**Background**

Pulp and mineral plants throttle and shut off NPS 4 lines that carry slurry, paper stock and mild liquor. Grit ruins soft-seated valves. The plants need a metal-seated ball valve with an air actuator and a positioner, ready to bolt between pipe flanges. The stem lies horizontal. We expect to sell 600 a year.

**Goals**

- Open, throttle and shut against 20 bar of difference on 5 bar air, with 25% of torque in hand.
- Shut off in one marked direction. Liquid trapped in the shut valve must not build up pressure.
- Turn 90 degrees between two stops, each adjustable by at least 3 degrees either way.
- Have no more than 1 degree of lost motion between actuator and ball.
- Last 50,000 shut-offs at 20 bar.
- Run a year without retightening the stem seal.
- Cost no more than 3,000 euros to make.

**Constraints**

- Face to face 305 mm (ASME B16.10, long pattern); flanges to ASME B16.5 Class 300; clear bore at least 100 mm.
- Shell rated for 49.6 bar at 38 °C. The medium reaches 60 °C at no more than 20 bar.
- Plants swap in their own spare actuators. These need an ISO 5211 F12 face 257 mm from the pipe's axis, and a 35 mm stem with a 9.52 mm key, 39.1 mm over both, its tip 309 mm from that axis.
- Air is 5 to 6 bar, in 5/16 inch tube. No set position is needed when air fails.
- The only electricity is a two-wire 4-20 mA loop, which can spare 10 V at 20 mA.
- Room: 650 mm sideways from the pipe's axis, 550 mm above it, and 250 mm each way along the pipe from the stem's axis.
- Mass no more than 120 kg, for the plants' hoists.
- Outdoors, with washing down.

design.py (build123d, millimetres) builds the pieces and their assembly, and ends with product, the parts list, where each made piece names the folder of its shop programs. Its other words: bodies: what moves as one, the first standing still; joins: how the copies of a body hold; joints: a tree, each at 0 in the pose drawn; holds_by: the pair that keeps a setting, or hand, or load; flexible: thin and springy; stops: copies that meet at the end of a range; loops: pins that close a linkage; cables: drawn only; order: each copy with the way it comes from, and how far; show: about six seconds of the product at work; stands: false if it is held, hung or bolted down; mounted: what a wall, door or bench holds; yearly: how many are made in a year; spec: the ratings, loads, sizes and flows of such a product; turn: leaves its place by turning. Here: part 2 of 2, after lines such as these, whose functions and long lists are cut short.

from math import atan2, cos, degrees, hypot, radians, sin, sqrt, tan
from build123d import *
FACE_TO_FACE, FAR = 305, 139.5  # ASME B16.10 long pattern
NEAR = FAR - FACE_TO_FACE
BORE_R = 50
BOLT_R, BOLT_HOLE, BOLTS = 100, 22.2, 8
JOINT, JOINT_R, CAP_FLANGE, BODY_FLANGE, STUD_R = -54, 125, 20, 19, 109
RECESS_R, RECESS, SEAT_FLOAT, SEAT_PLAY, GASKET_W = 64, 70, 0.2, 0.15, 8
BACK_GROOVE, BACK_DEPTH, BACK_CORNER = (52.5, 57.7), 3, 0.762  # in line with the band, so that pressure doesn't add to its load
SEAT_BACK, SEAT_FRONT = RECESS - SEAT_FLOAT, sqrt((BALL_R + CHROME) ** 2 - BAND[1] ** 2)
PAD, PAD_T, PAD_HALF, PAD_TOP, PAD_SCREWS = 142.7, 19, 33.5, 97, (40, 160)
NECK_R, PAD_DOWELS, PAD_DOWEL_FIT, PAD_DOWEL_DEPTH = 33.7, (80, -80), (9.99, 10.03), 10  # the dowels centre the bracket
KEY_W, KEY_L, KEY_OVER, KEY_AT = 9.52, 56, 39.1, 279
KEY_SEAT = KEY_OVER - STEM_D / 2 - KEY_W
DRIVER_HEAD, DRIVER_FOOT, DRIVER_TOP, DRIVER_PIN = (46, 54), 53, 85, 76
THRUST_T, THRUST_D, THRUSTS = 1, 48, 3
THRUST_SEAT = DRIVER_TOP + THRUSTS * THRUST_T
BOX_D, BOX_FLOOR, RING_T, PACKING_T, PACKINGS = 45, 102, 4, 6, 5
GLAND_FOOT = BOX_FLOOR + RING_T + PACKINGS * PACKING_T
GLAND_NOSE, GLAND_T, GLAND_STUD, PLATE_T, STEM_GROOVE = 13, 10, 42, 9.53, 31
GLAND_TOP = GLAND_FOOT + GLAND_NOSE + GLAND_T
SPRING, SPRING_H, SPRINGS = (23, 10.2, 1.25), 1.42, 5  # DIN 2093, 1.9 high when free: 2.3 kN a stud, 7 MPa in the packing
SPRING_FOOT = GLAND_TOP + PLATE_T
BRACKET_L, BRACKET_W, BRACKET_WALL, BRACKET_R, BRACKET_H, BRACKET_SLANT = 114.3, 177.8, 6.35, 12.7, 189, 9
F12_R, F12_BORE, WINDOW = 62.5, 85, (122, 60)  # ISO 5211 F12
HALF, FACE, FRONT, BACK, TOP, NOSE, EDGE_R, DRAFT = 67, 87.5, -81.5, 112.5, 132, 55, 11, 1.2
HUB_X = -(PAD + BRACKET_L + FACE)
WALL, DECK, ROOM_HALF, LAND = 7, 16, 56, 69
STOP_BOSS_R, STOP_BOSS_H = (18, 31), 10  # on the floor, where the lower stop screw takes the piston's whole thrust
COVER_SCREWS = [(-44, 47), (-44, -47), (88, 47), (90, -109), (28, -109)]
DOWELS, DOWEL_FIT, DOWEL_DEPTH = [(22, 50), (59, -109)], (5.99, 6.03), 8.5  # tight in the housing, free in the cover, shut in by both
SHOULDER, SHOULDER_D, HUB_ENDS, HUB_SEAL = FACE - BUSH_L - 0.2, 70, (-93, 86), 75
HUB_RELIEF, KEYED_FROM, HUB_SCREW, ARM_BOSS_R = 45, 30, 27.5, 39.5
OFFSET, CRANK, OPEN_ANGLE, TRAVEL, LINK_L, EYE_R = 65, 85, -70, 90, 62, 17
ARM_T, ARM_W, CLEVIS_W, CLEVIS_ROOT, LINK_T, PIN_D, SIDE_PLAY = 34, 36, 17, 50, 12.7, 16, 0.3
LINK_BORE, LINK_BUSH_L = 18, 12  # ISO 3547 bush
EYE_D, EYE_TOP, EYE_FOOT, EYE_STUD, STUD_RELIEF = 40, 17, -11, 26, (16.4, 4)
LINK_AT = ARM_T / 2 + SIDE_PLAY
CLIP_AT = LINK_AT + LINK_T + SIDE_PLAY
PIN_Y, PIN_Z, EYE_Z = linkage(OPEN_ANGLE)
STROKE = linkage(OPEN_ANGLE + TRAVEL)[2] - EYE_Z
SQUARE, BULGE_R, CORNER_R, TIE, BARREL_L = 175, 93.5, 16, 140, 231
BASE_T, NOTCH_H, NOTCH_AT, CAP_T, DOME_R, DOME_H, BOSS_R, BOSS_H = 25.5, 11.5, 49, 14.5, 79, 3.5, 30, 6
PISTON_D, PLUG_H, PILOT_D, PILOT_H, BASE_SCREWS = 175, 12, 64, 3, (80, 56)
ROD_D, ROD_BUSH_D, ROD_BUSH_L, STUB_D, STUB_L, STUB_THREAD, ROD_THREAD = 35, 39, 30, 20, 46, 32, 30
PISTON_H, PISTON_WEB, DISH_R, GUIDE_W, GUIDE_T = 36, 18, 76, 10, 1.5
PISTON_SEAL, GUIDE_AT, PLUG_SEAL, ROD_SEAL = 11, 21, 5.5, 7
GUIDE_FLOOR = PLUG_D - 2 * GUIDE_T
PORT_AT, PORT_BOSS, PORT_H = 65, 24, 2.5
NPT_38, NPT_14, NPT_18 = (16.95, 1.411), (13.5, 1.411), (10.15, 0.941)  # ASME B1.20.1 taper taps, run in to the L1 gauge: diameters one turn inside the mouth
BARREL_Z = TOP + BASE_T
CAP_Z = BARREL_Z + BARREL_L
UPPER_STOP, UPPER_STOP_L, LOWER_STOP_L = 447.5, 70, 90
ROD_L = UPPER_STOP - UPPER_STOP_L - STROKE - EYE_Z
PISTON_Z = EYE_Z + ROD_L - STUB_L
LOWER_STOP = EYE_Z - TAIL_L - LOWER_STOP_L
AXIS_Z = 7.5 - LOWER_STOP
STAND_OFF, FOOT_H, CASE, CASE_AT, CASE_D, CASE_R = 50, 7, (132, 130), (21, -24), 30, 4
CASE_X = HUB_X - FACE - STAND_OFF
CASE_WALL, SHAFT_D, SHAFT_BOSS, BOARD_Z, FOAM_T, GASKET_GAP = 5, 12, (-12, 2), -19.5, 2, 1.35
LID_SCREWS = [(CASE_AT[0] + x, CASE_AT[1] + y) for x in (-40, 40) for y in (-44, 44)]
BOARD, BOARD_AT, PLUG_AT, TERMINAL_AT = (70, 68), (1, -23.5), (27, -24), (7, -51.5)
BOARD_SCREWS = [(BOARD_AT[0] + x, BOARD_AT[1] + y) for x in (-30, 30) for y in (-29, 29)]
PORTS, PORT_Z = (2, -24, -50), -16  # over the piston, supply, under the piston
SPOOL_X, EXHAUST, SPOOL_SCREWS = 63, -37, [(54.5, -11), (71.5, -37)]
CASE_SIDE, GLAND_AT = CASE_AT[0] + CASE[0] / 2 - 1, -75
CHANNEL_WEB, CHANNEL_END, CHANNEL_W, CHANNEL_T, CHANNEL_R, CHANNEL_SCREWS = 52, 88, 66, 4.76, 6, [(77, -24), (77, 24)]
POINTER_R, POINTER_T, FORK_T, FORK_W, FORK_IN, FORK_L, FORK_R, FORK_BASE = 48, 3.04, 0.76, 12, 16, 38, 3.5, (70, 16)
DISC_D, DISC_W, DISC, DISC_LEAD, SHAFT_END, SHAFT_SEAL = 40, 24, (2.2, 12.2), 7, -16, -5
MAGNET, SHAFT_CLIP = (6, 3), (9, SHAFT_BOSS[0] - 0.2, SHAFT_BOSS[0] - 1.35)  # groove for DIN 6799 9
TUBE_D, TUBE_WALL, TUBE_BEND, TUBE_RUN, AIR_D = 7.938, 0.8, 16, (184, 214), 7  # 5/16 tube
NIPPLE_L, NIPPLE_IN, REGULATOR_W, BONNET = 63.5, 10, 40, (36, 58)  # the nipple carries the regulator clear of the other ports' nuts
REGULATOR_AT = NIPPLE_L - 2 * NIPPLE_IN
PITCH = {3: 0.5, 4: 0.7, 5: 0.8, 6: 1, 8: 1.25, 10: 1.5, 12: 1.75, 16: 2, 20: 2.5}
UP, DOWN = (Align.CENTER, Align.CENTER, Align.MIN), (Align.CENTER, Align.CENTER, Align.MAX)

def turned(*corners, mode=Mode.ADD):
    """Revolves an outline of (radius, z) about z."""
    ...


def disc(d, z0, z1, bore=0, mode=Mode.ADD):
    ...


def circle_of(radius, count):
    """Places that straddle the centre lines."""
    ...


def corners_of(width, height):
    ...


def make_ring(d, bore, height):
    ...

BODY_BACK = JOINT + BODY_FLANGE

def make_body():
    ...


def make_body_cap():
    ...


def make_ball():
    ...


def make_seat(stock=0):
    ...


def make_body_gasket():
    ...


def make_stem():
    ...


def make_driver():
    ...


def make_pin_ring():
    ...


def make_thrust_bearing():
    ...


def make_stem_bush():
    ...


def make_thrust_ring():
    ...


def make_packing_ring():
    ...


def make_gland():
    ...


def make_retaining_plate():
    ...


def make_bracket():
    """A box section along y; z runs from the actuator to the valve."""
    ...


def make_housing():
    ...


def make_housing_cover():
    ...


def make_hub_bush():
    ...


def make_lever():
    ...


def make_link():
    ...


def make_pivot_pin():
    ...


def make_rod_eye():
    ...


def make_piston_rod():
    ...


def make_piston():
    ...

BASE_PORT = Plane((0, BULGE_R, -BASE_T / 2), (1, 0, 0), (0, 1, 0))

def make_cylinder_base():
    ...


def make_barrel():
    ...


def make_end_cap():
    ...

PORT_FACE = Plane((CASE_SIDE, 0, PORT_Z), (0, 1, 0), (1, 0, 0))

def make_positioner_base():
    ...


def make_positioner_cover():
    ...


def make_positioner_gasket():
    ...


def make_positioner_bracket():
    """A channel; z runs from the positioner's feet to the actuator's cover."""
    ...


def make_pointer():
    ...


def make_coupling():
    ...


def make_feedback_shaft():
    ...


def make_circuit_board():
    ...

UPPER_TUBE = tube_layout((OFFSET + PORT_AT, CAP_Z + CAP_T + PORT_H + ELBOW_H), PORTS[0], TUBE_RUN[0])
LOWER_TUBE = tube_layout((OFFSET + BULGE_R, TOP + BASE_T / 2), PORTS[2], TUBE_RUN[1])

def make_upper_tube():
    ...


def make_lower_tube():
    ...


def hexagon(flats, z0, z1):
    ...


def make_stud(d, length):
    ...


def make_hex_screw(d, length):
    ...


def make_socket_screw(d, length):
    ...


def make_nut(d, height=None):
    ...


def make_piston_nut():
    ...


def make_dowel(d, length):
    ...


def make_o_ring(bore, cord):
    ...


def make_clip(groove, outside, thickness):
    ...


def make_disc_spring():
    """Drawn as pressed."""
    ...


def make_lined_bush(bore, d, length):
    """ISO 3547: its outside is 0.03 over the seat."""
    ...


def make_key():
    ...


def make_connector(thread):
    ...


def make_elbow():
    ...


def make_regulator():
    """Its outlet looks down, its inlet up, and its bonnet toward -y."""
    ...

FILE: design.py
def make_silencer():
    with BuildPart() as silencer:
        disc(NPT_18[0], -6, 1.5)
        add(hexagon(12, 1.5, 5.5))
    return silencer.part


def make_spool_valve():
    with BuildPart() as valve:
        with Locations((SPOOL_X, -CASE_AT[1])):
            Box(25, 70, 22, align=UP)
        with Locations((SPOOL_X, -CASE_AT[1] + 27, 22)):
            Box(20, 16, 18, align=UP)
        with Locations([(x, -y) for x, y in SPOOL_SCREWS]):
            Hole(2.25)
    return valve.part

def make_cable_gland():
    with BuildPart() as gland:
        add(hexagon(15, 0, 3.5))
        turned((3, -8), (6, -8), (6, 5.5), (8.35, 5.5), (8.35, 16), (6, 22), (3, 22))
    return gland.part


CENTRE = Pos(0, 0, AXIS_Z)
PIPE, STEM = CENTRE * Rot(-90, 0, 0), CENTRE * Location(Plane.YZ)
HUB, POSITIONER = STEM * Pos(0, 0, HUB_X), STEM * Pos(0, 0, CASE_X)
CYLINDER = CENTRE * Pos(HUB_X, OFFSET, 0)
FLIP = Rot(180, 0, 0)
LINK = HUB * Pos(PIN_Y, PIN_Z) * Rot(0, 0, degrees(atan2(EYE_Z - PIN_Z, OFFSET - PIN_Y)))
SPRING_STACK = [Pos(0, 0, (k + 1) * SPRING_H) * FLIP if k % 2 else Pos(0, 0, k * SPRING_H) for k in range(SPRINGS)]
LINK_SIDES = (LINK_AT, -LINK_AT - LINK_T)
PIVOTS = ((PIN_Y, PIN_Z), (OFFSET, EYE_Z))
STUDS, TIES = circle_of(STUD_R, BOLTS), corners_of(TIE, TIE)

if __name__ == "__main__":
    seat, back_seal, hub_bush = make_seat(), make_o_ring(105, 4), make_hub_bush()
    mount_screw, tie_screw, stop_nut = make_hex_screw(12, 25), make_hex_screw(12, 35), make_nut(12, 6)
    body_stud, body_nut, clip = make_stud(16, 65), make_nut(16), make_clip(12, 23, 1.3)
    disc_spring, link_bush = make_disc_spring(), make_lined_bush(PIN_D + 0.08, LINK_BORE, LINK_BUSH_L)
    big_seal = make_o_ring(PISTON_D - 8, 4)
    assembly = Compound(children=[
        PIPE * make_body(),  # Body-1
        PIPE * make_body_cap(),  # Body cap-1
        PIPE * make_ball(),  # Ball-1
        *[PIPE * side * seat for side in (Pos(), FLIP)],  # Seat
        *[PIPE * side * Pos(0, 0, (SEAT_BACK - BACK_DEPTH + RECESS) / 2) * back_seal for side in (Pos(), FLIP)],  # Back seal
        PIPE * Pos(0, 0, JOINT) * make_body_gasket(),  # Body gasket-1
        *[PIPE * Pos(x, y, BODY_BACK - 1) * body_stud for x, y in STUDS],  # Body stud
        *[PIPE * Pos(x, y, JOINT - CAP_FLANGE) * FLIP * Rot(0, 0, 30) * body_nut for x, y in STUDS],  # Body nut
        STEM * make_stem(),  # Stem-1
        STEM * make_driver(),  # Driver-1
        STEM * Pos(-20, 0, -DRIVER_PIN) * Rot(0, 90, 0) * make_dowel(8, 40),  # Driver pin-1
        STEM * Pos(0, 0, -DRIVER_PIN) * Rot(0, 0, 90) * make_pin_ring(),  # Pin ring-1
        *[STEM * Pos(0, 0, k * THRUST_T - THRUST_SEAT) * make_thrust_bearing() for k in range(THRUSTS)],  # Thrust bearing
        STEM * Pos(0, 0, -BOX_FLOOR) * make_stem_bush(),  # Stem bush-1
        STEM * Pos(0, 0, -BOX_FLOOR - RING_T) * make_thrust_ring(),  # Thrust ring-1
        *[STEM * Pos(0, 0, k * PACKING_T - GLAND_FOOT) * make_packing_ring() for k in range(PACKINGS)][::-1],  # Packing ring
        STEM * Pos(0, 0, -GLAND_TOP) * make_gland(),  # Gland-1
        *[STEM * Pos(0, 0, -SPRING_FOOT) * Rot(0, 0, a) * make_retaining_plate() for a in (0, 180)],  # Retaining plate
        *[STEM * Pos(0, y, 15 - PAD) * make_stud(10, 60) for y in (GLAND_STUD, -GLAND_STUD)],  # Gland stud
        *[STEM * Pos(0, y, -SPRING_FOOT) * FLIP * place * disc_spring for place in SPRING_STACK for y in (GLAND_STUD, -GLAND_STUD)],  # Disc spring
        *[STEM * Pos(0, y, -SPRING_FOOT - SPRINGS * SPRING_H) * FLIP * make_nut(10) for y in (GLAND_STUD, -GLAND_STUD)],  # Gland nut
        STEM * Pos(KEY_SEAT, 0, -KEY_AT) * make_key(),  # Key-1
        *[STEM * Pos(0, y, PAD_DOWEL_DEPTH - PAD) * FLIP * make_dowel(10, 16) for y in PAD_DOWELS],  # Pad dowel
        STEM * Pos(0, 0, -PAD - BRACKET_L / 2) * make_bracket(),  # Bracket-1
        *[STEM * Pos(x, y, -PAD - BRACKET_WALL) * FLIP * make_hex_screw(12, 20) for x, y in corners_of(*PAD_SCREWS)],  # Pad screw
        *[HUB * Pos(x, y, FACE + BRACKET_WALL) * Rot(0, 0, 15) * mount_screw for x, y in circle_of(F12_R, 4)],  # Bracket screw
        HUB * make_housing(),  # Housing-1
        HUB * make_housing_cover(),  # Housing cover-1
        *[HUB * Pos(x, y, 10 - FACE) * FLIP * make_socket_screw(8, 20) for x, y in COVER_SCREWS],  # Cover screw
        *[HUB * Pos(x, y, -LAND - 8) * make_dowel(6, 16) for x, y in DOWELS],  # Cover dowel
        *[HUB * side * Pos(0, 0, FACE) * hub_bush for side in (Pos(), FLIP)],  # Hub bush
        HUB * make_lever(),  # Lever-1
        *[HUB * Pos(0, 0, z) * make_o_ring(60, 2.5) for z in (HUB_SEAL, -HUB_SEAL)],  # Hub seal
        *[LINK * Pos(0, 0, z) * make_link() for z in LINK_SIDES],  # Link
        *[LINK * Pos(x, 0, z + (LINK_T - LINK_BUSH_L) / 2) * link_bush for z in LINK_SIDES for x in (0, LINK_L)],  # Link bush
        *[HUB * Pos(at) * make_pivot_pin() for at in PIVOTS],  # Pivot pin
        *[HUB * Pos(*at, z) * Rot(0, 0, -60) * clip for at in PIVOTS for z in (CLIP_AT, -CLIP_AT - 1.3)],  # Pin clip
        CYLINDER * Pos(0, 0, EYE_Z) * make_rod_eye(),  # Rod eye-1
        CYLINDER * Pos(0, 0, EYE_Z) * make_piston_rod(),  # Piston rod-1
        CYLINDER * Pos(0, 0, PISTON_Z) * make_piston(),  # Piston-1
        CYLINDER * Pos(0, 0, PISTON_Z + PISTON_WEB) * make_piston_nut(),  # Piston nut-1
        CYLINDER * Pos(0, 0, PISTON_Z + 1.3) * make_o_ring(20, 2),  # Stub seal-1
        CYLINDER * Pos(0, 0, PISTON_Z + PISTON_SEAL) * big_seal,  # Piston seal-1

        CYLINDER * Pos(0, 0, PISTON_Z + GUIDE_AT + 0.15) * make_ring(GUIDE_FLOOR + 2 * GUIDE_T, GUIDE_FLOOR, GUIDE_W - 0.3),  # Guide band-1
        CYLINDER * Pos(0, 0, BARREL_Z) * make_cylinder_base(),  # Cylinder base-1
        CYLINDER * Pos(0, 0, TOP - PILOT_H) * make_lined_bush(ROD_D, ROD_BUSH_D, ROD_BUSH_L),  # Rod bush-1
        CYLINDER * Pos(0, 0, BARREL_Z + ROD_SEAL) * make_o_ring(ROD_D, 3),  # Rod seal-1
        *[CYLINDER * Pos(x, y, BARREL_Z + PLUG_H) * make_ring(16, 10.2, 1.5) for x, y in corners_of(*BASE_SCREWS)],  # Sealing washer
        *[CYLINDER * Pos(x, y, BARREL_Z + PLUG_H + 1.5) * make_socket_screw(10, 55) for x, y in corners_of(*BASE_SCREWS)],  # Base screw
        CYLINDER * Pos(0, 0, BARREL_Z) * make_barrel(),  # Barrel-1
        *[CYLINDER * Pos(0, 0, z) * big_seal for z in (BARREL_Z + PLUG_SEAL, CAP_Z - PLUG_SEAL)],  # Barrel seal
        CYLINDER * Pos(0, 0, CAP_Z) * make_end_cap(),  # End cap-1
        *[CYLINDER * Pos(x, y, TOP + NOTCH_H) * FLIP * tie_screw for x, y in TIES],  # Barrel screw
        *[CYLINDER * Pos(x, y, CAP_Z + CAP_T) * tie_screw for x, y in TIES],  # Barrel screw
        CYLINDER * Pos(0, 0, UPPER_STOP) * Rot(0, 0, 30) * make_hex_screw(12, UPPER_STOP_L),  # Upper stop screw-1
        CYLINDER * Pos(0, 0, CAP_Z + CAP_T + BOSS_H) * Rot(0, 0, 30) * stop_nut,  # Sealing locknut-1
        CYLINDER * Pos(0, 0, LOWER_STOP) * FLIP * Rot(0, 0, 30) * make_hex_screw(12, LOWER_STOP_L),  # Lower stop screw-1
        CYLINDER * Pos(0, 0, -TOP - 5.5) * Rot(0, 0, 30) * stop_nut,  # Locknut-1
        CYLINDER * Pos(0, PORT_AT, CAP_Z + CAP_T + PORT_H) * make_elbow(),  # Air elbow-1
        CYLINDER * Pos(0, 0, BARREL_Z) * Location(BASE_PORT) * make_connector(NPT_38[0]),  # Base connector-1
        HUB * Pos(0, 0, HUB_ENDS[0] - POINTER_T) * make_pointer(),  # Pointer-1
        HUB * Pos(0, 0, HUB_ENDS[0] - POINTER_T) * FLIP * make_coupling(),  # Coupling-1
        *[HUB * Pos(x, 0, HUB_ENDS[0] - POINTER_T - FORK_T) * FLIP * make_socket_screw(5, 12) for x in (HUB_SCREW, -HUB_SCREW)],  # Coupling screw
        POSITIONER * Pos(0, 0, FOOT_H) * make_positioner_bracket(),  # Positioner bracket-1
        *[POSITIONER * Pos(x, y, FOOT_H + CHANNEL_T) * make_hex_screw(6, 12) for x, y in CHANNEL_SCREWS],  # Positioner screw
        *[POSITIONER * Pos(x, y, STAND_OFF - CHANNEL_T) * FLIP * make_hex_screw(6, 12) for x, y in CHANNEL_SCREWS],  # Positioner screw
        POSITIONER * make_positioner_base(),  # Positioner base-1
        POSITIONER * make_feedback_shaft(),  # Feedback shaft-1
        POSITIONER * Pos(0, 0, SHAFT_SEAL) * make_o_ring(9, 1.5),  # Shaft seal-1
        POSITIONER * Pos(0, 0, SHAFT_BOSS[0] - 1.3) * make_clip(9, 18.5, 1.1),  # Shaft clip-1
        POSITIONER * Pos(0, 0, SHAFT_END) * make_ring(MAGNET[0], 0, MAGNET[1]),  # Magnet-1
        POSITIONER * Pos(0, 0, BOARD_Z) * FLIP * make_circuit_board(),  # Circuit board-1
        *[POSITIONER * Pos(x, y, BOARD_Z - 1.6) * FLIP * make_socket_screw(3, 8) for x, y in BOARD_SCREWS],  # Board screw
        POSITIONER * Pos(0, 0, -CASE_D) * FLIP * make_spool_valve(),  # Spool valve-1

        *[POSITIONER * Pos(x, y, -CASE_D - 22) * FLIP * make_socket_screw(4, 30) for x, y in SPOOL_SCREWS],  # Spool valve screw
        POSITIONER * Location(PORT_FACE) * Pos(GLAND_AT, 0) * make_cable_gland(),  # Cable gland-1
        *[POSITIONER * Location(PORT_FACE) * Pos(y, 0, z) * make_connector(NPT_14[0]) for y, z in zip(PORTS, (0, REGULATOR_AT + REGULATOR_W, 0))],  # Positioner connector
        POSITIONER * Location(PORT_FACE) * Pos(PORTS[1], 0, -NIPPLE_IN) * make_ring(NPT_14[0], AIR_D, NIPPLE_L),  # Supply nipple-1
        POSITIONER * Location(PORT_FACE) * Pos(PORTS[1], 0, REGULATOR_AT) * make_regulator(),  # Regulator-1
        POSITIONER * Pos(SPOOL_X, EXHAUST) * make_silencer(),  # Silencer-1
        POSITIONER * Pos(*CASE_AT, -CASE_D) * FLIP * make_positioner_gasket(),  # Positioner gasket-1
        POSITIONER * Pos(*CASE_AT, -CASE_D - GASKET_GAP) * FLIP * make_positioner_cover(),  # Positioner cover-1
        *[POSITIONER * Pos(x, y, -CASE_D - 4) * make_ring(10, 5.3, 1) for x, y in LID_SCREWS],  # Lid screw seal
        *[POSITIONER * Pos(x, y, -CASE_D - 4) * FLIP * make_socket_screw(5, 12) for x, y in LID_SCREWS],  # Lid screw
        UPPER_TUBE[1] * make_upper_tube(),  # Upper tube-1
        LOWER_TUBE[1] * make_lower_tube(),  # Lower tube-1
    ])


def made(name, material, finish, **more):
    return {name: {"folder": name.lower().replace(" ", "_"), "material": material, "finish": finish, **more}}


def thread(d, start, end, male=False):
    return {"male": male, "d": d, "pitch": PITCH[d], "from": start, "to": end}


def copies(name, first, last=None):
    return [f"{name}-{k}" for k in (range(first, last + 1) if last else range(1, first + 1))]


def put(names, *path, **more):
    """A step of assembly; the path leads from the place outward."""
    return {"put": [names] if isinstance(names, str) else names, **({"path": list(path)} if path else {}), **more}


def along(x=0, y=0, z=0):
    return [x, y, z]


def point(x, y, z):
    return [x, y, AXIS_Z + z]


def pipe_thread(size, length=10, at=0, male=True):
    return [{"male": male, "d": size[0], "pitch": size[1], "from": [0, 0, at], "to": [0, 0, at - length]}]


TORQUE = 520
STAINLESS, BRIGHT, GREY, X = "stainless steel 316", "stainless steel", "#6f6f73 paint", [1, 0, 0]
product = {
    "name": "Actuated metal-seated ball valve",
    "yearly": 600,
    "pieces": {
        **made("Body", STAINLESS, BRIGHT, threads=[thread(16, [x, y, JOINT], [x, y, BODY_BACK]) for x, y in STUDS]
               + [thread(10, [-PAD, y, 0], [18 - PAD, y, 0]) for y in (GLAND_STUD, -GLAND_STUD)]),
        **made("Body cap", STAINLESS, BRIGHT),
        **made("Ball", STAINLESS, "chrome"),
        **made("Seat", "stainless steel 420", BRIGHT),
        **made("Stem", STAINLESS, BRIGHT),
        **made("Driver", STAINLESS, BRIGHT),  # strain-hardened bar
        **made("Pin ring", "stainless spring steel 301", BRIGHT, flexible=True),
        **made("Thrust ring", STAINLESS, BRIGHT), **made("Gland", STAINLESS, BRIGHT), **made("Retaining plate", STAINLESS, BRIGHT),
        **made("Body gasket", "PTFE", "white plastic", flexible=True),
        "Back seal": {"bought": "ORING 105x4", "material": "rubber FKM"},
        **made("Thrust bearing", "PTFE", "black plastic"), **made("Stem bush", "PTFE", "black plastic"),  # carbon-filled
        **made("Packing ring", "PTFE", "white plastic"),
        **made("Bracket", "structural steel S355", GREY),
        **made("Housing", "cast iron", GREY, threads=[thread(12, [OFFSET, -TOP, 0], [OFFSET, DECK + STOP_BOSS_H - TOP, 0])]),
        **made("Housing cover", "cast iron", GREY),
        **made("Cylinder base", "cast iron", GREY),
        **made("End cap", "cast iron", GREY, threads=[thread(12, [0, 0, CAP_T + BOSS_H], [0, 0, 0])]),
        **made("Barrel", "aluminium 6063-T6", "#6f6f73 anodised aluminium"),
        **made("Lever", "ductile iron", "blackened steel"), **made("Piston", "cast iron", "blackened steel"),
        **made("Link", "structural steel S355", "blackened steel"), **made("Pivot pin", "case-hardening steel 16MnCr5", "steel"),
        **made("Piston rod", "alloy steel 42CrMo4", "chrome", threads=[  # quenched and tempered bar, as is the eye
            thread(STUB_D, [0, 0, ROD_L], [0, 0, ROD_L - STUB_THREAD], True), thread(STUB_D, [0, 0, EYE_TOP], [0, 0, EYE_TOP + ROD_THREAD])]),
        **made("Rod eye", "alloy steel 42CrMo4", "blackened steel", threads=[thread(STUB_D, [0, 0, EYE_TOP + EYE_STUD], [0, 0, EYE_TOP + STUD_RELIEF[1]], True)]),
        **made("Hub bush", "phosphor bronze", "bronze"),
        **made("Pointer", "stainless steel 304", BRIGHT), **made("Coupling", "stainless spring steel 301", BRIGHT, flexible=True),
        **made("Positioner bracket", "stainless steel 304", BRIGHT), **made("Feedback shaft", "stainless steel 303", BRIGHT),
        **made("Positioner base", "aluminium A356", "#303033 paint"), **made("Positioner cover", "ASA", "#85858a plastic"),
        **made("Circuit board", "FR4", "green plastic"), **made("Positioner gasket", "foam", "black rubber"),  # self-adhesive closed-cell EPDM
        **made("Upper tube", STAINLESS, BRIGHT), **made("Lower tube", STAINLESS, BRIGHT),
        **{name: {"bought": size, "material": STAINLESS, "finish": BRIGHT} for name, size in {
            "Body stud": "ROD M16x65", "Body nut": "ISO4032 M16", "Gland stud": "ROD M10x60", "Gland nut": "ISO4032 M10",
            "Driver pin": "ISO2338 8x40", "Pad dowel": "ISO2338 10x16",
            "Pad screw": "ISO4017 M12x20", "Bracket screw": "ISO4017 M12x25", "Barrel screw": "ISO4017 M12x35",
            "Upper stop screw": "ISO4017 M12x70", "Lower stop screw": "ISO4017 M12x90", "Locknut": "ISO4035 M12",
            "Cover screw": "ISO4762 M8x20", "Coupling screw": "ISO4762 M5x12", "Positioner screw": "ISO4017 M6x12",
            "Board screw": "ISO4762 M3x8", "Spool valve screw": "ISO4762 M4x30", "Lid screw": "ISO4762 M5x12",
            "Piston nut": "ISO7040 M20", "Base screw": "ISO4762 M10x55", "Shaft clip": "DIN6799 9"}.items()},  # screws go in with thread locker
        **{name: {"bought": f"ORING {size}", "material": "rubber NBR"} for name, size in {
            "Hub seal": "60x2.5", "Stub seal": "20x2", "Piston seal": "167x4", "Rod seal": "35x3",
            "Barrel seal": "167x4", "Shaft seal": "9x1.5"}.items()},
        **{name: {"bought": f"PTFE-lined steel bush ISO 3547 {size}", "material": "steel", "finish": "bronze"}
           for name, size in {"Link bush": "16 x 18 x 12", "Rod bush": "35 x 39 x 30"}.items()},
        "Disc spring": {"bought": "disc spring DIN 2093 23 x 10.2 x 1.25", "material": "stainless spring steel 301", "finish": BRIGHT},
        "Cover dowel": {"bought": "ISO2338 6x16"}, "Pin clip": {"bought": "DIN6799 12"},
        "Magnet": {"bought": "MAGNET 6x3"},  # magnetised across its diameter
        "Cable gland": {"bought": "GLAND M12"}, "Lid screw seal": {"bought": "NYLON M5"},
        "Key": {"bought": "parallel key 3/8 x 3/8 x 56", "material": "steel C45", "finish": "steel"},
        "Sealing locknut": {"bought": "thin sealing nut M12, with a rubber ring that seals face and thread", "material": STAINLESS, "finish": BRIGHT,
                            "threads": [thread(12, [0, 0, 0], [0, 0, 6])]},
        "Sealing washer": {"bought": "sealing ring DIN 7603 10 x 16 x 1.5", "material": "copper", "finish": "copper"},
        "Guide band": {"bought": "piston guide strip 9.7 x 1.5", "material": "PTFE", "finish": "brown plastic", "flexible": True},
        "Air elbow": {"bought": "compression elbow 3/8 NPT x 5/16 tube", "material": STAINLESS, "finish": BRIGHT, "threads": pipe_thread(NPT_38)},
        "Base connector": {"bought": "compression fitting 3/8 NPT x 5/16 tube", "material": STAINLESS, "finish": BRIGHT, "threads": pipe_thread(NPT_38)},
        "Positioner connector": {"bought": "compression fitting 1/4 NPT x 5/16 tube", "material": STAINLESS, "finish": BRIGHT, "threads": pipe_thread(NPT_14)},
        "Supply nipple": {"bought": "pipe nipple 1/4 NPT x 63.5", "material": STAINLESS, "finish": BRIGHT,
                          "threads": pipe_thread(NPT_14, NIPPLE_IN, NIPPLE_IN) + pipe_thread(NPT_14, NIPPLE_IN, NIPPLE_L)},
        "Regulator": {"bought": "relieving air regulator 1/4 NPT, 40 mm wide, with a locknut on its setting screw",  # set to 4.5 bar
                      "material": "aluminium A356", "finish": "#303033 paint",
                      "threads": pipe_thread(NPT_14, -12, 0, False) + pipe_thread(NPT_14, 12, REGULATOR_W, False)},
        "Silencer": {"bought": "flat sintered silencer 1/8 NPT", "material": STAINLESS, "finish": BRIGHT, "threads": pipe_thread(NPT_18, 6)},
        "Spool valve": {"bought": "proportional 4/3 sub-base spool valve with its gasket, and a nozzle-flapper pilot 3 V 2 mA that bleeds into the exhaust",
                        "finish": "black plastic", "grams": 130},
    },
    "stands": False,
    "mounted": ["Body-1", "Body cap-1"],
    "bodies": {
        "frame": ["Body-1"],
        "rotor": ["Lever-1", "Key-1", "Stem-1", "Driver-1", "Driver pin-1", "Pin ring-1", "Ball-1", *copies("Hub seal", 2), "Pivot pin-1", *copies("Pin clip", 2),
                  "Pointer-1", "Coupling-1", *copies("Coupling screw", 2), "Feedback shaft-1", "Shaft seal-1", "Shaft clip-1", "Magnet-1"],
        "inner link": ["Link-1", *copies("Link bush", 2)],
        "outer link": ["Link-2", *copies("Link bush", 3, 4)],
        "piston": ["Piston rod-1", "Rod eye-1", "Piston-1", "Piston nut-1", "Stub seal-1", "Piston seal-1", "Guide band-1", "Pivot pin-2", *copies("Pin clip", 3, 4)],
    },
    "joins": [
        ["Hub bush-1", "Housing-1", "press"], ["Hub bush-2", "Housing cover-1", "press"],
        *[[dowel, "Housing-1", "press"] for dowel in copies("Cover dowel", 2)], *[[dowel, "Body-1", "press"] for dowel in copies("Pad dowel", 2)],
        *[[f"Link bush-{k}", f"Link-{(k + 1) // 2}", "press"] for k in range(1, 5)],
        ["Pivot pin-1", "Lever-1", "press"], ["Pivot pin-2", "Rod eye-1", "press"], ["Rod bush-1", "Cylinder base-1", "press"],
        ["Magnet-1", "Feedback shaft-1", "glue"], ["Coupling-1", "Feedback shaft-1", "clamp"],
        ["Positioner gasket-1", "Positioner base-1", "glue"],
        ["Upper tube-1", "Air elbow-1", "crimp"], ["Upper tube-1", "Positioner connector-1", "crimp"],  # ferrules, swaged by the fittings' nuts
        ["Lower tube-1", "Base connector-1", "crimp"], ["Lower tube-1", "Positioner connector-3", "crimp"],
    ],
    "joints": [
        {"name": "stroke", "type": "slide", "on": "frame", "moves": "piston", "at": point(HUB_X, OFFSET, PISTON_Z), "axis": [0, 0, 1],
         "range": [0, STROKE], "holds_by": "load"},  # air moves it, and the shut spool valve holds it
        {"name": "turn", "type": "hinge", "on": "frame", "moves": "rotor", "at": point(0, 0, 0), "axis": X, "range": [0, TRAVEL], "holds_by": "load"},
        *[{"name": f"{link} swing", "type": "hinge", "on": "rotor", "moves": link, "at": point(HUB_X, PIN_Y, PIN_Z), "axis": X}
          for link in ("inner link", "outer link")],
    ],
    "loops": [{"between": [link, "piston"], "at": point(HUB_X, OFFSET, EYE_Z), "axis": X} for link in ("inner link", "outer link")],
    "stops": [
        {"joint": "stroke", "at": 0, "between": ["Rod eye-1", "Lower stop screw-1"]},
        {"joint": "stroke", "at": STROKE, "between": ["Piston rod-1", "Upper stop screw-1"]},
    ],
    "order": [
        put("Body-1"), {"group": "seat", "steps": [put("Seat-1"), put("Back seal-1", along(y=10))]}, put("@seat", along(y=-150)),
        *[put(ring, along(x=25), along(y=-100)) for ring in copies("Thrust bearing", THRUSTS)],
        put("Ball-1", along(y=-150)), put("Driver-1", along(x=69), along(y=-120)),
        put("Stem-1", along(x=-100)), put("Driver pin-1", along(y=-100)), put("Pin ring-1", in_place="wound"),
        put(copies("Body stud", BOLTS), along(y=-30)), put("Body gasket-1", along(y=-60)),
        {"group": "cap", "steps": [put("Seat-2"), put("Back seal-2", along(y=-10)), put("Body cap-1", along(y=-40))]},
        put("@cap", along(y=-70)),
        *[put(f"Body nut-{k + 1}", along(y=-30), along(x=x / 2, z=-y / 2)) for k, (x, y) in enumerate(STUDS)],
        *[put(ring, along(x=-220)) for ring in ("Stem bush-1", "Thrust ring-1", *copies("Packing ring", PACKINGS), "Gland-1")],
        put("Retaining plate-1", along(z=60)), put("Retaining plate-2", along(z=-60)),
        put(copies("Gland stud", 2), along(x=-60)), *[put(copies("Disc spring", 2 * k + 1, 2 * k + 2), along(x=-30)) for k in range(SPRINGS)],
        put(copies("Gland nut", 2), along(x=-30)), put(copies("Pad dowel", 2), along(x=-20)), put("Key-1", along(y=20)), put("Bracket-1", along(x=-180)),
        put(copies("Pad screw", 2), along(x=-30), along(z=50)), put(copies("Pad screw", 3, 4), along(x=-30), along(z=-50)),
        {"group": "actuator", "steps": [
            put("Housing-1"), put("Hub bush-1", along(x=40)), put(copies("Cover dowel", 2), along(x=-20)),
            {"group": "lever", "steps": [
                put("Lever-1"), put("Hub seal-1", along(x=30)), put("Hub seal-2", along(x=-30)), put("Pivot pin-1", along(x=-60)),
                {"group": "inner link", "steps": [put("Link-1"), put(copies("Link bush", 2), along(x=15))]}, put("@inner link", along(x=20)),
                {"group": "eye", "steps": [put("Rod eye-1"), put("Pivot pin-2", along(x=-60))]}, put("@eye", along(x=-25)),
                {"group": "outer link", "steps": [put("Link-2"), put(copies("Link bush", 3, 4), along(x=15))]}, put("@outer link", along(x=-20)),
                put(copies("Pin clip", 4), along(y=-10, z=17.3))]},
            put("@lever", along(x=-180)),
            {"group": "cylinder", "steps": [
                put("Cylinder base-1"), put("Rod bush-1", along(z=-35)), put("Rod seal-1", along(z=20)), put("Barrel seal-1", along(z=20)),
                put("Barrel-1", along(z=30)), put(copies("Barrel screw", 4), along(z=-40))]},
            put("@cylinder", along(z=20)), put(copies("Sealing washer", 4), along(z=230)), put(copies("Base screw", 4), along(z=280)),
            {"group": "piston", "steps": [
                put("Piston rod-1"), put("Stub seal-1", along(z=45)), put("Piston-1", along(z=45)), put("Piston nut-1", along(z=30)),
                put("Piston seal-1", along(z=20)), put("Guide band-1", in_place="wound")]},
            put("@piston", along(z=420)),  # screwed on to the eye by its nut, with thread locker
            {"group": "cover", "steps": [put("Housing cover-1"), put("Hub bush-2", along(x=-40))]},
            put("@cover", along(x=-45)), put(copies("Cover screw", 5), along(x=-35)),
            {"group": "end cap", "steps": [put("End cap-1"), put("Barrel seal-2", along(z=-20)), put("Air elbow-1", along(z=20))]},
            put("@end cap", along(z=20)), put(copies("Barrel screw", 5, 8), along(z=40)), put("Base connector-1", along(y=20)),
            put("Sealing locknut-1", along(z=10)), put("Upper stop screw-1", along(z=60)),
            put("Locknut-1", along(z=-10)), put("Lower stop screw-1", along(z=-70))]},
        put("@actuator", along(x=-70)), put(copies("Bracket screw", 2), along(x=30), along(z=80)),
        put(copies("Bracket screw", 3, 4), along(x=30), along(z=-80)),
        put("Pointer-1", along(x=-10)), put("Coupling-1", along(x=-10)), put(copies("Coupling screw", 2), along(x=-20)),
        {"group": "positioner", "steps": [
            put("Positioner base-1"),
            {"group": "shaft", "steps": [put("Feedback shaft-1"), put("Magnet-1", along(x=-10)), put("Shaft seal-1", along(x=-20))]},
            put("@shaft", along(x=30)), put("Shaft clip-1", along(y=-18), along(x=-30)),
            put("Circuit board-1", along(x=-30)), put(copies("Board screw", 4), along(x=-25)),
            put("Spool valve-1", along(x=-10)), put(copies("Spool valve screw", 2), along(x=-50)),
            put("Cable gland-1", along(y=15)), put(["Positioner connector-1", "Positioner connector-3", "Supply nipple-1"], along(y=15)),
            put("Regulator-1", along(y=15)), put("Positioner connector-2", along(y=15)), put("Silencer-1", along(x=10)),
            put("Positioner gasket-1", along(x=-50)), put("Positioner cover-1", along(x=-50)),
            put(copies("Lid screw seal", 4), along(x=-65)), put(copies("Lid screw", 4), along(x=-75)),
            put("Positioner bracket-1", along(x=10)), put(copies("Positioner screw", 2), along(x=14), along(y=30))]},
        put("@positioner", along(x=-20)), put(copies("Positioner screw", 3, 4), along(x=-14), along(y=30)),
        put("Upper tube-1", along(y=25)), put("Lower tube-1", along(y=25)),
    ],

    "cables": [{"d": 1.5, "finish": f"{colour} plastic", "through": [
        ["frame", point(CASE_X + BOARD_Z - 8, PLUG_AT[0], PLUG_AT[1] + dz), [-1, 0, 0]], ["frame", point(CASE_X - CASE_D - 31, SPOOL_X - 10, CASE_AT[1] - 27 + dz), [0, 1, 0]]]}
        for colour, dz in (("red", 1.25), ("black", -1.25))]
    + [{"d": 5.5, "finish": "grey plastic", "through": [  # the 4-20 mA loop, which gives both power and set point
        ["frame", point(CASE_X + BOARD_Z - 5, TERMINAL_AT[0], TERMINAL_AT[1] - 4), [0, 0, -1]],
        *[["frame", point(CASE_X + PORT_Z, y, GLAND_AT + dz), [0, 1, 0]] for y, dz in ((58, -4), (CASE_SIDE - 7, 0), (CASE_SIDE + 45, 0))]]}],
    "spec": {
        "volts": 7.5, "watts": 0.15,
        "mates": [["Body-1", "PCD 200"], ["Body cap-1", "PCD 200"], ["End cap-1", "3/8 NPT"], ["Cylinder base-1", "3/8 NPT"], ["Positioner base-1", "1/4 NPT"]],
        "work": [{"drive": "stroke", "by": "fluid", "out": "turn", "travel": TRAVEL, "newtons": 1000 * TORQUE, "rated": 10390}],
        "loads": [{"in": "Body-1", "bar": 49.6}, {"in": "Body cap-1", "bar": 49.6}, {"in": "Barrel-1", "bar": 6}, {"joint": "turn", "newton_metres": TORQUE}],
        "flows": [{"of": "water", "bar": 49.6, "in": point(0, NEAR + 5, 0), "out": point(0, FAR - 5, 0), "open": {"turn": 0}, "shut": {"turn": TRAVEL}, "bore": 2 * BORE_R},
                  *[{"of": "air", "bar": 6, "in": start, "out": end, "bore": 5} for start, end in (
                      (point(CASE_X - CASE_D + 3, SPOOL_X, PORTS[0]), point(HUB_X, OFFSET + PORT_AT, CAP_Z - PLUG_H - 5)),
                      (point(CASE_X - CASE_D + 3, SPOOL_X, PORTS[2]), point(HUB_X, OFFSET + PORT_AT, BARREL_Z + PLUG_H + 5)))]],
    },
    "show": [{"move": {"stroke": STROKE}, "seconds": 2.5}, {"move": {"stroke": STROKE / 2}, "seconds": 1.5}, {"move": {"stroke": 0}, "seconds": 2}],
}
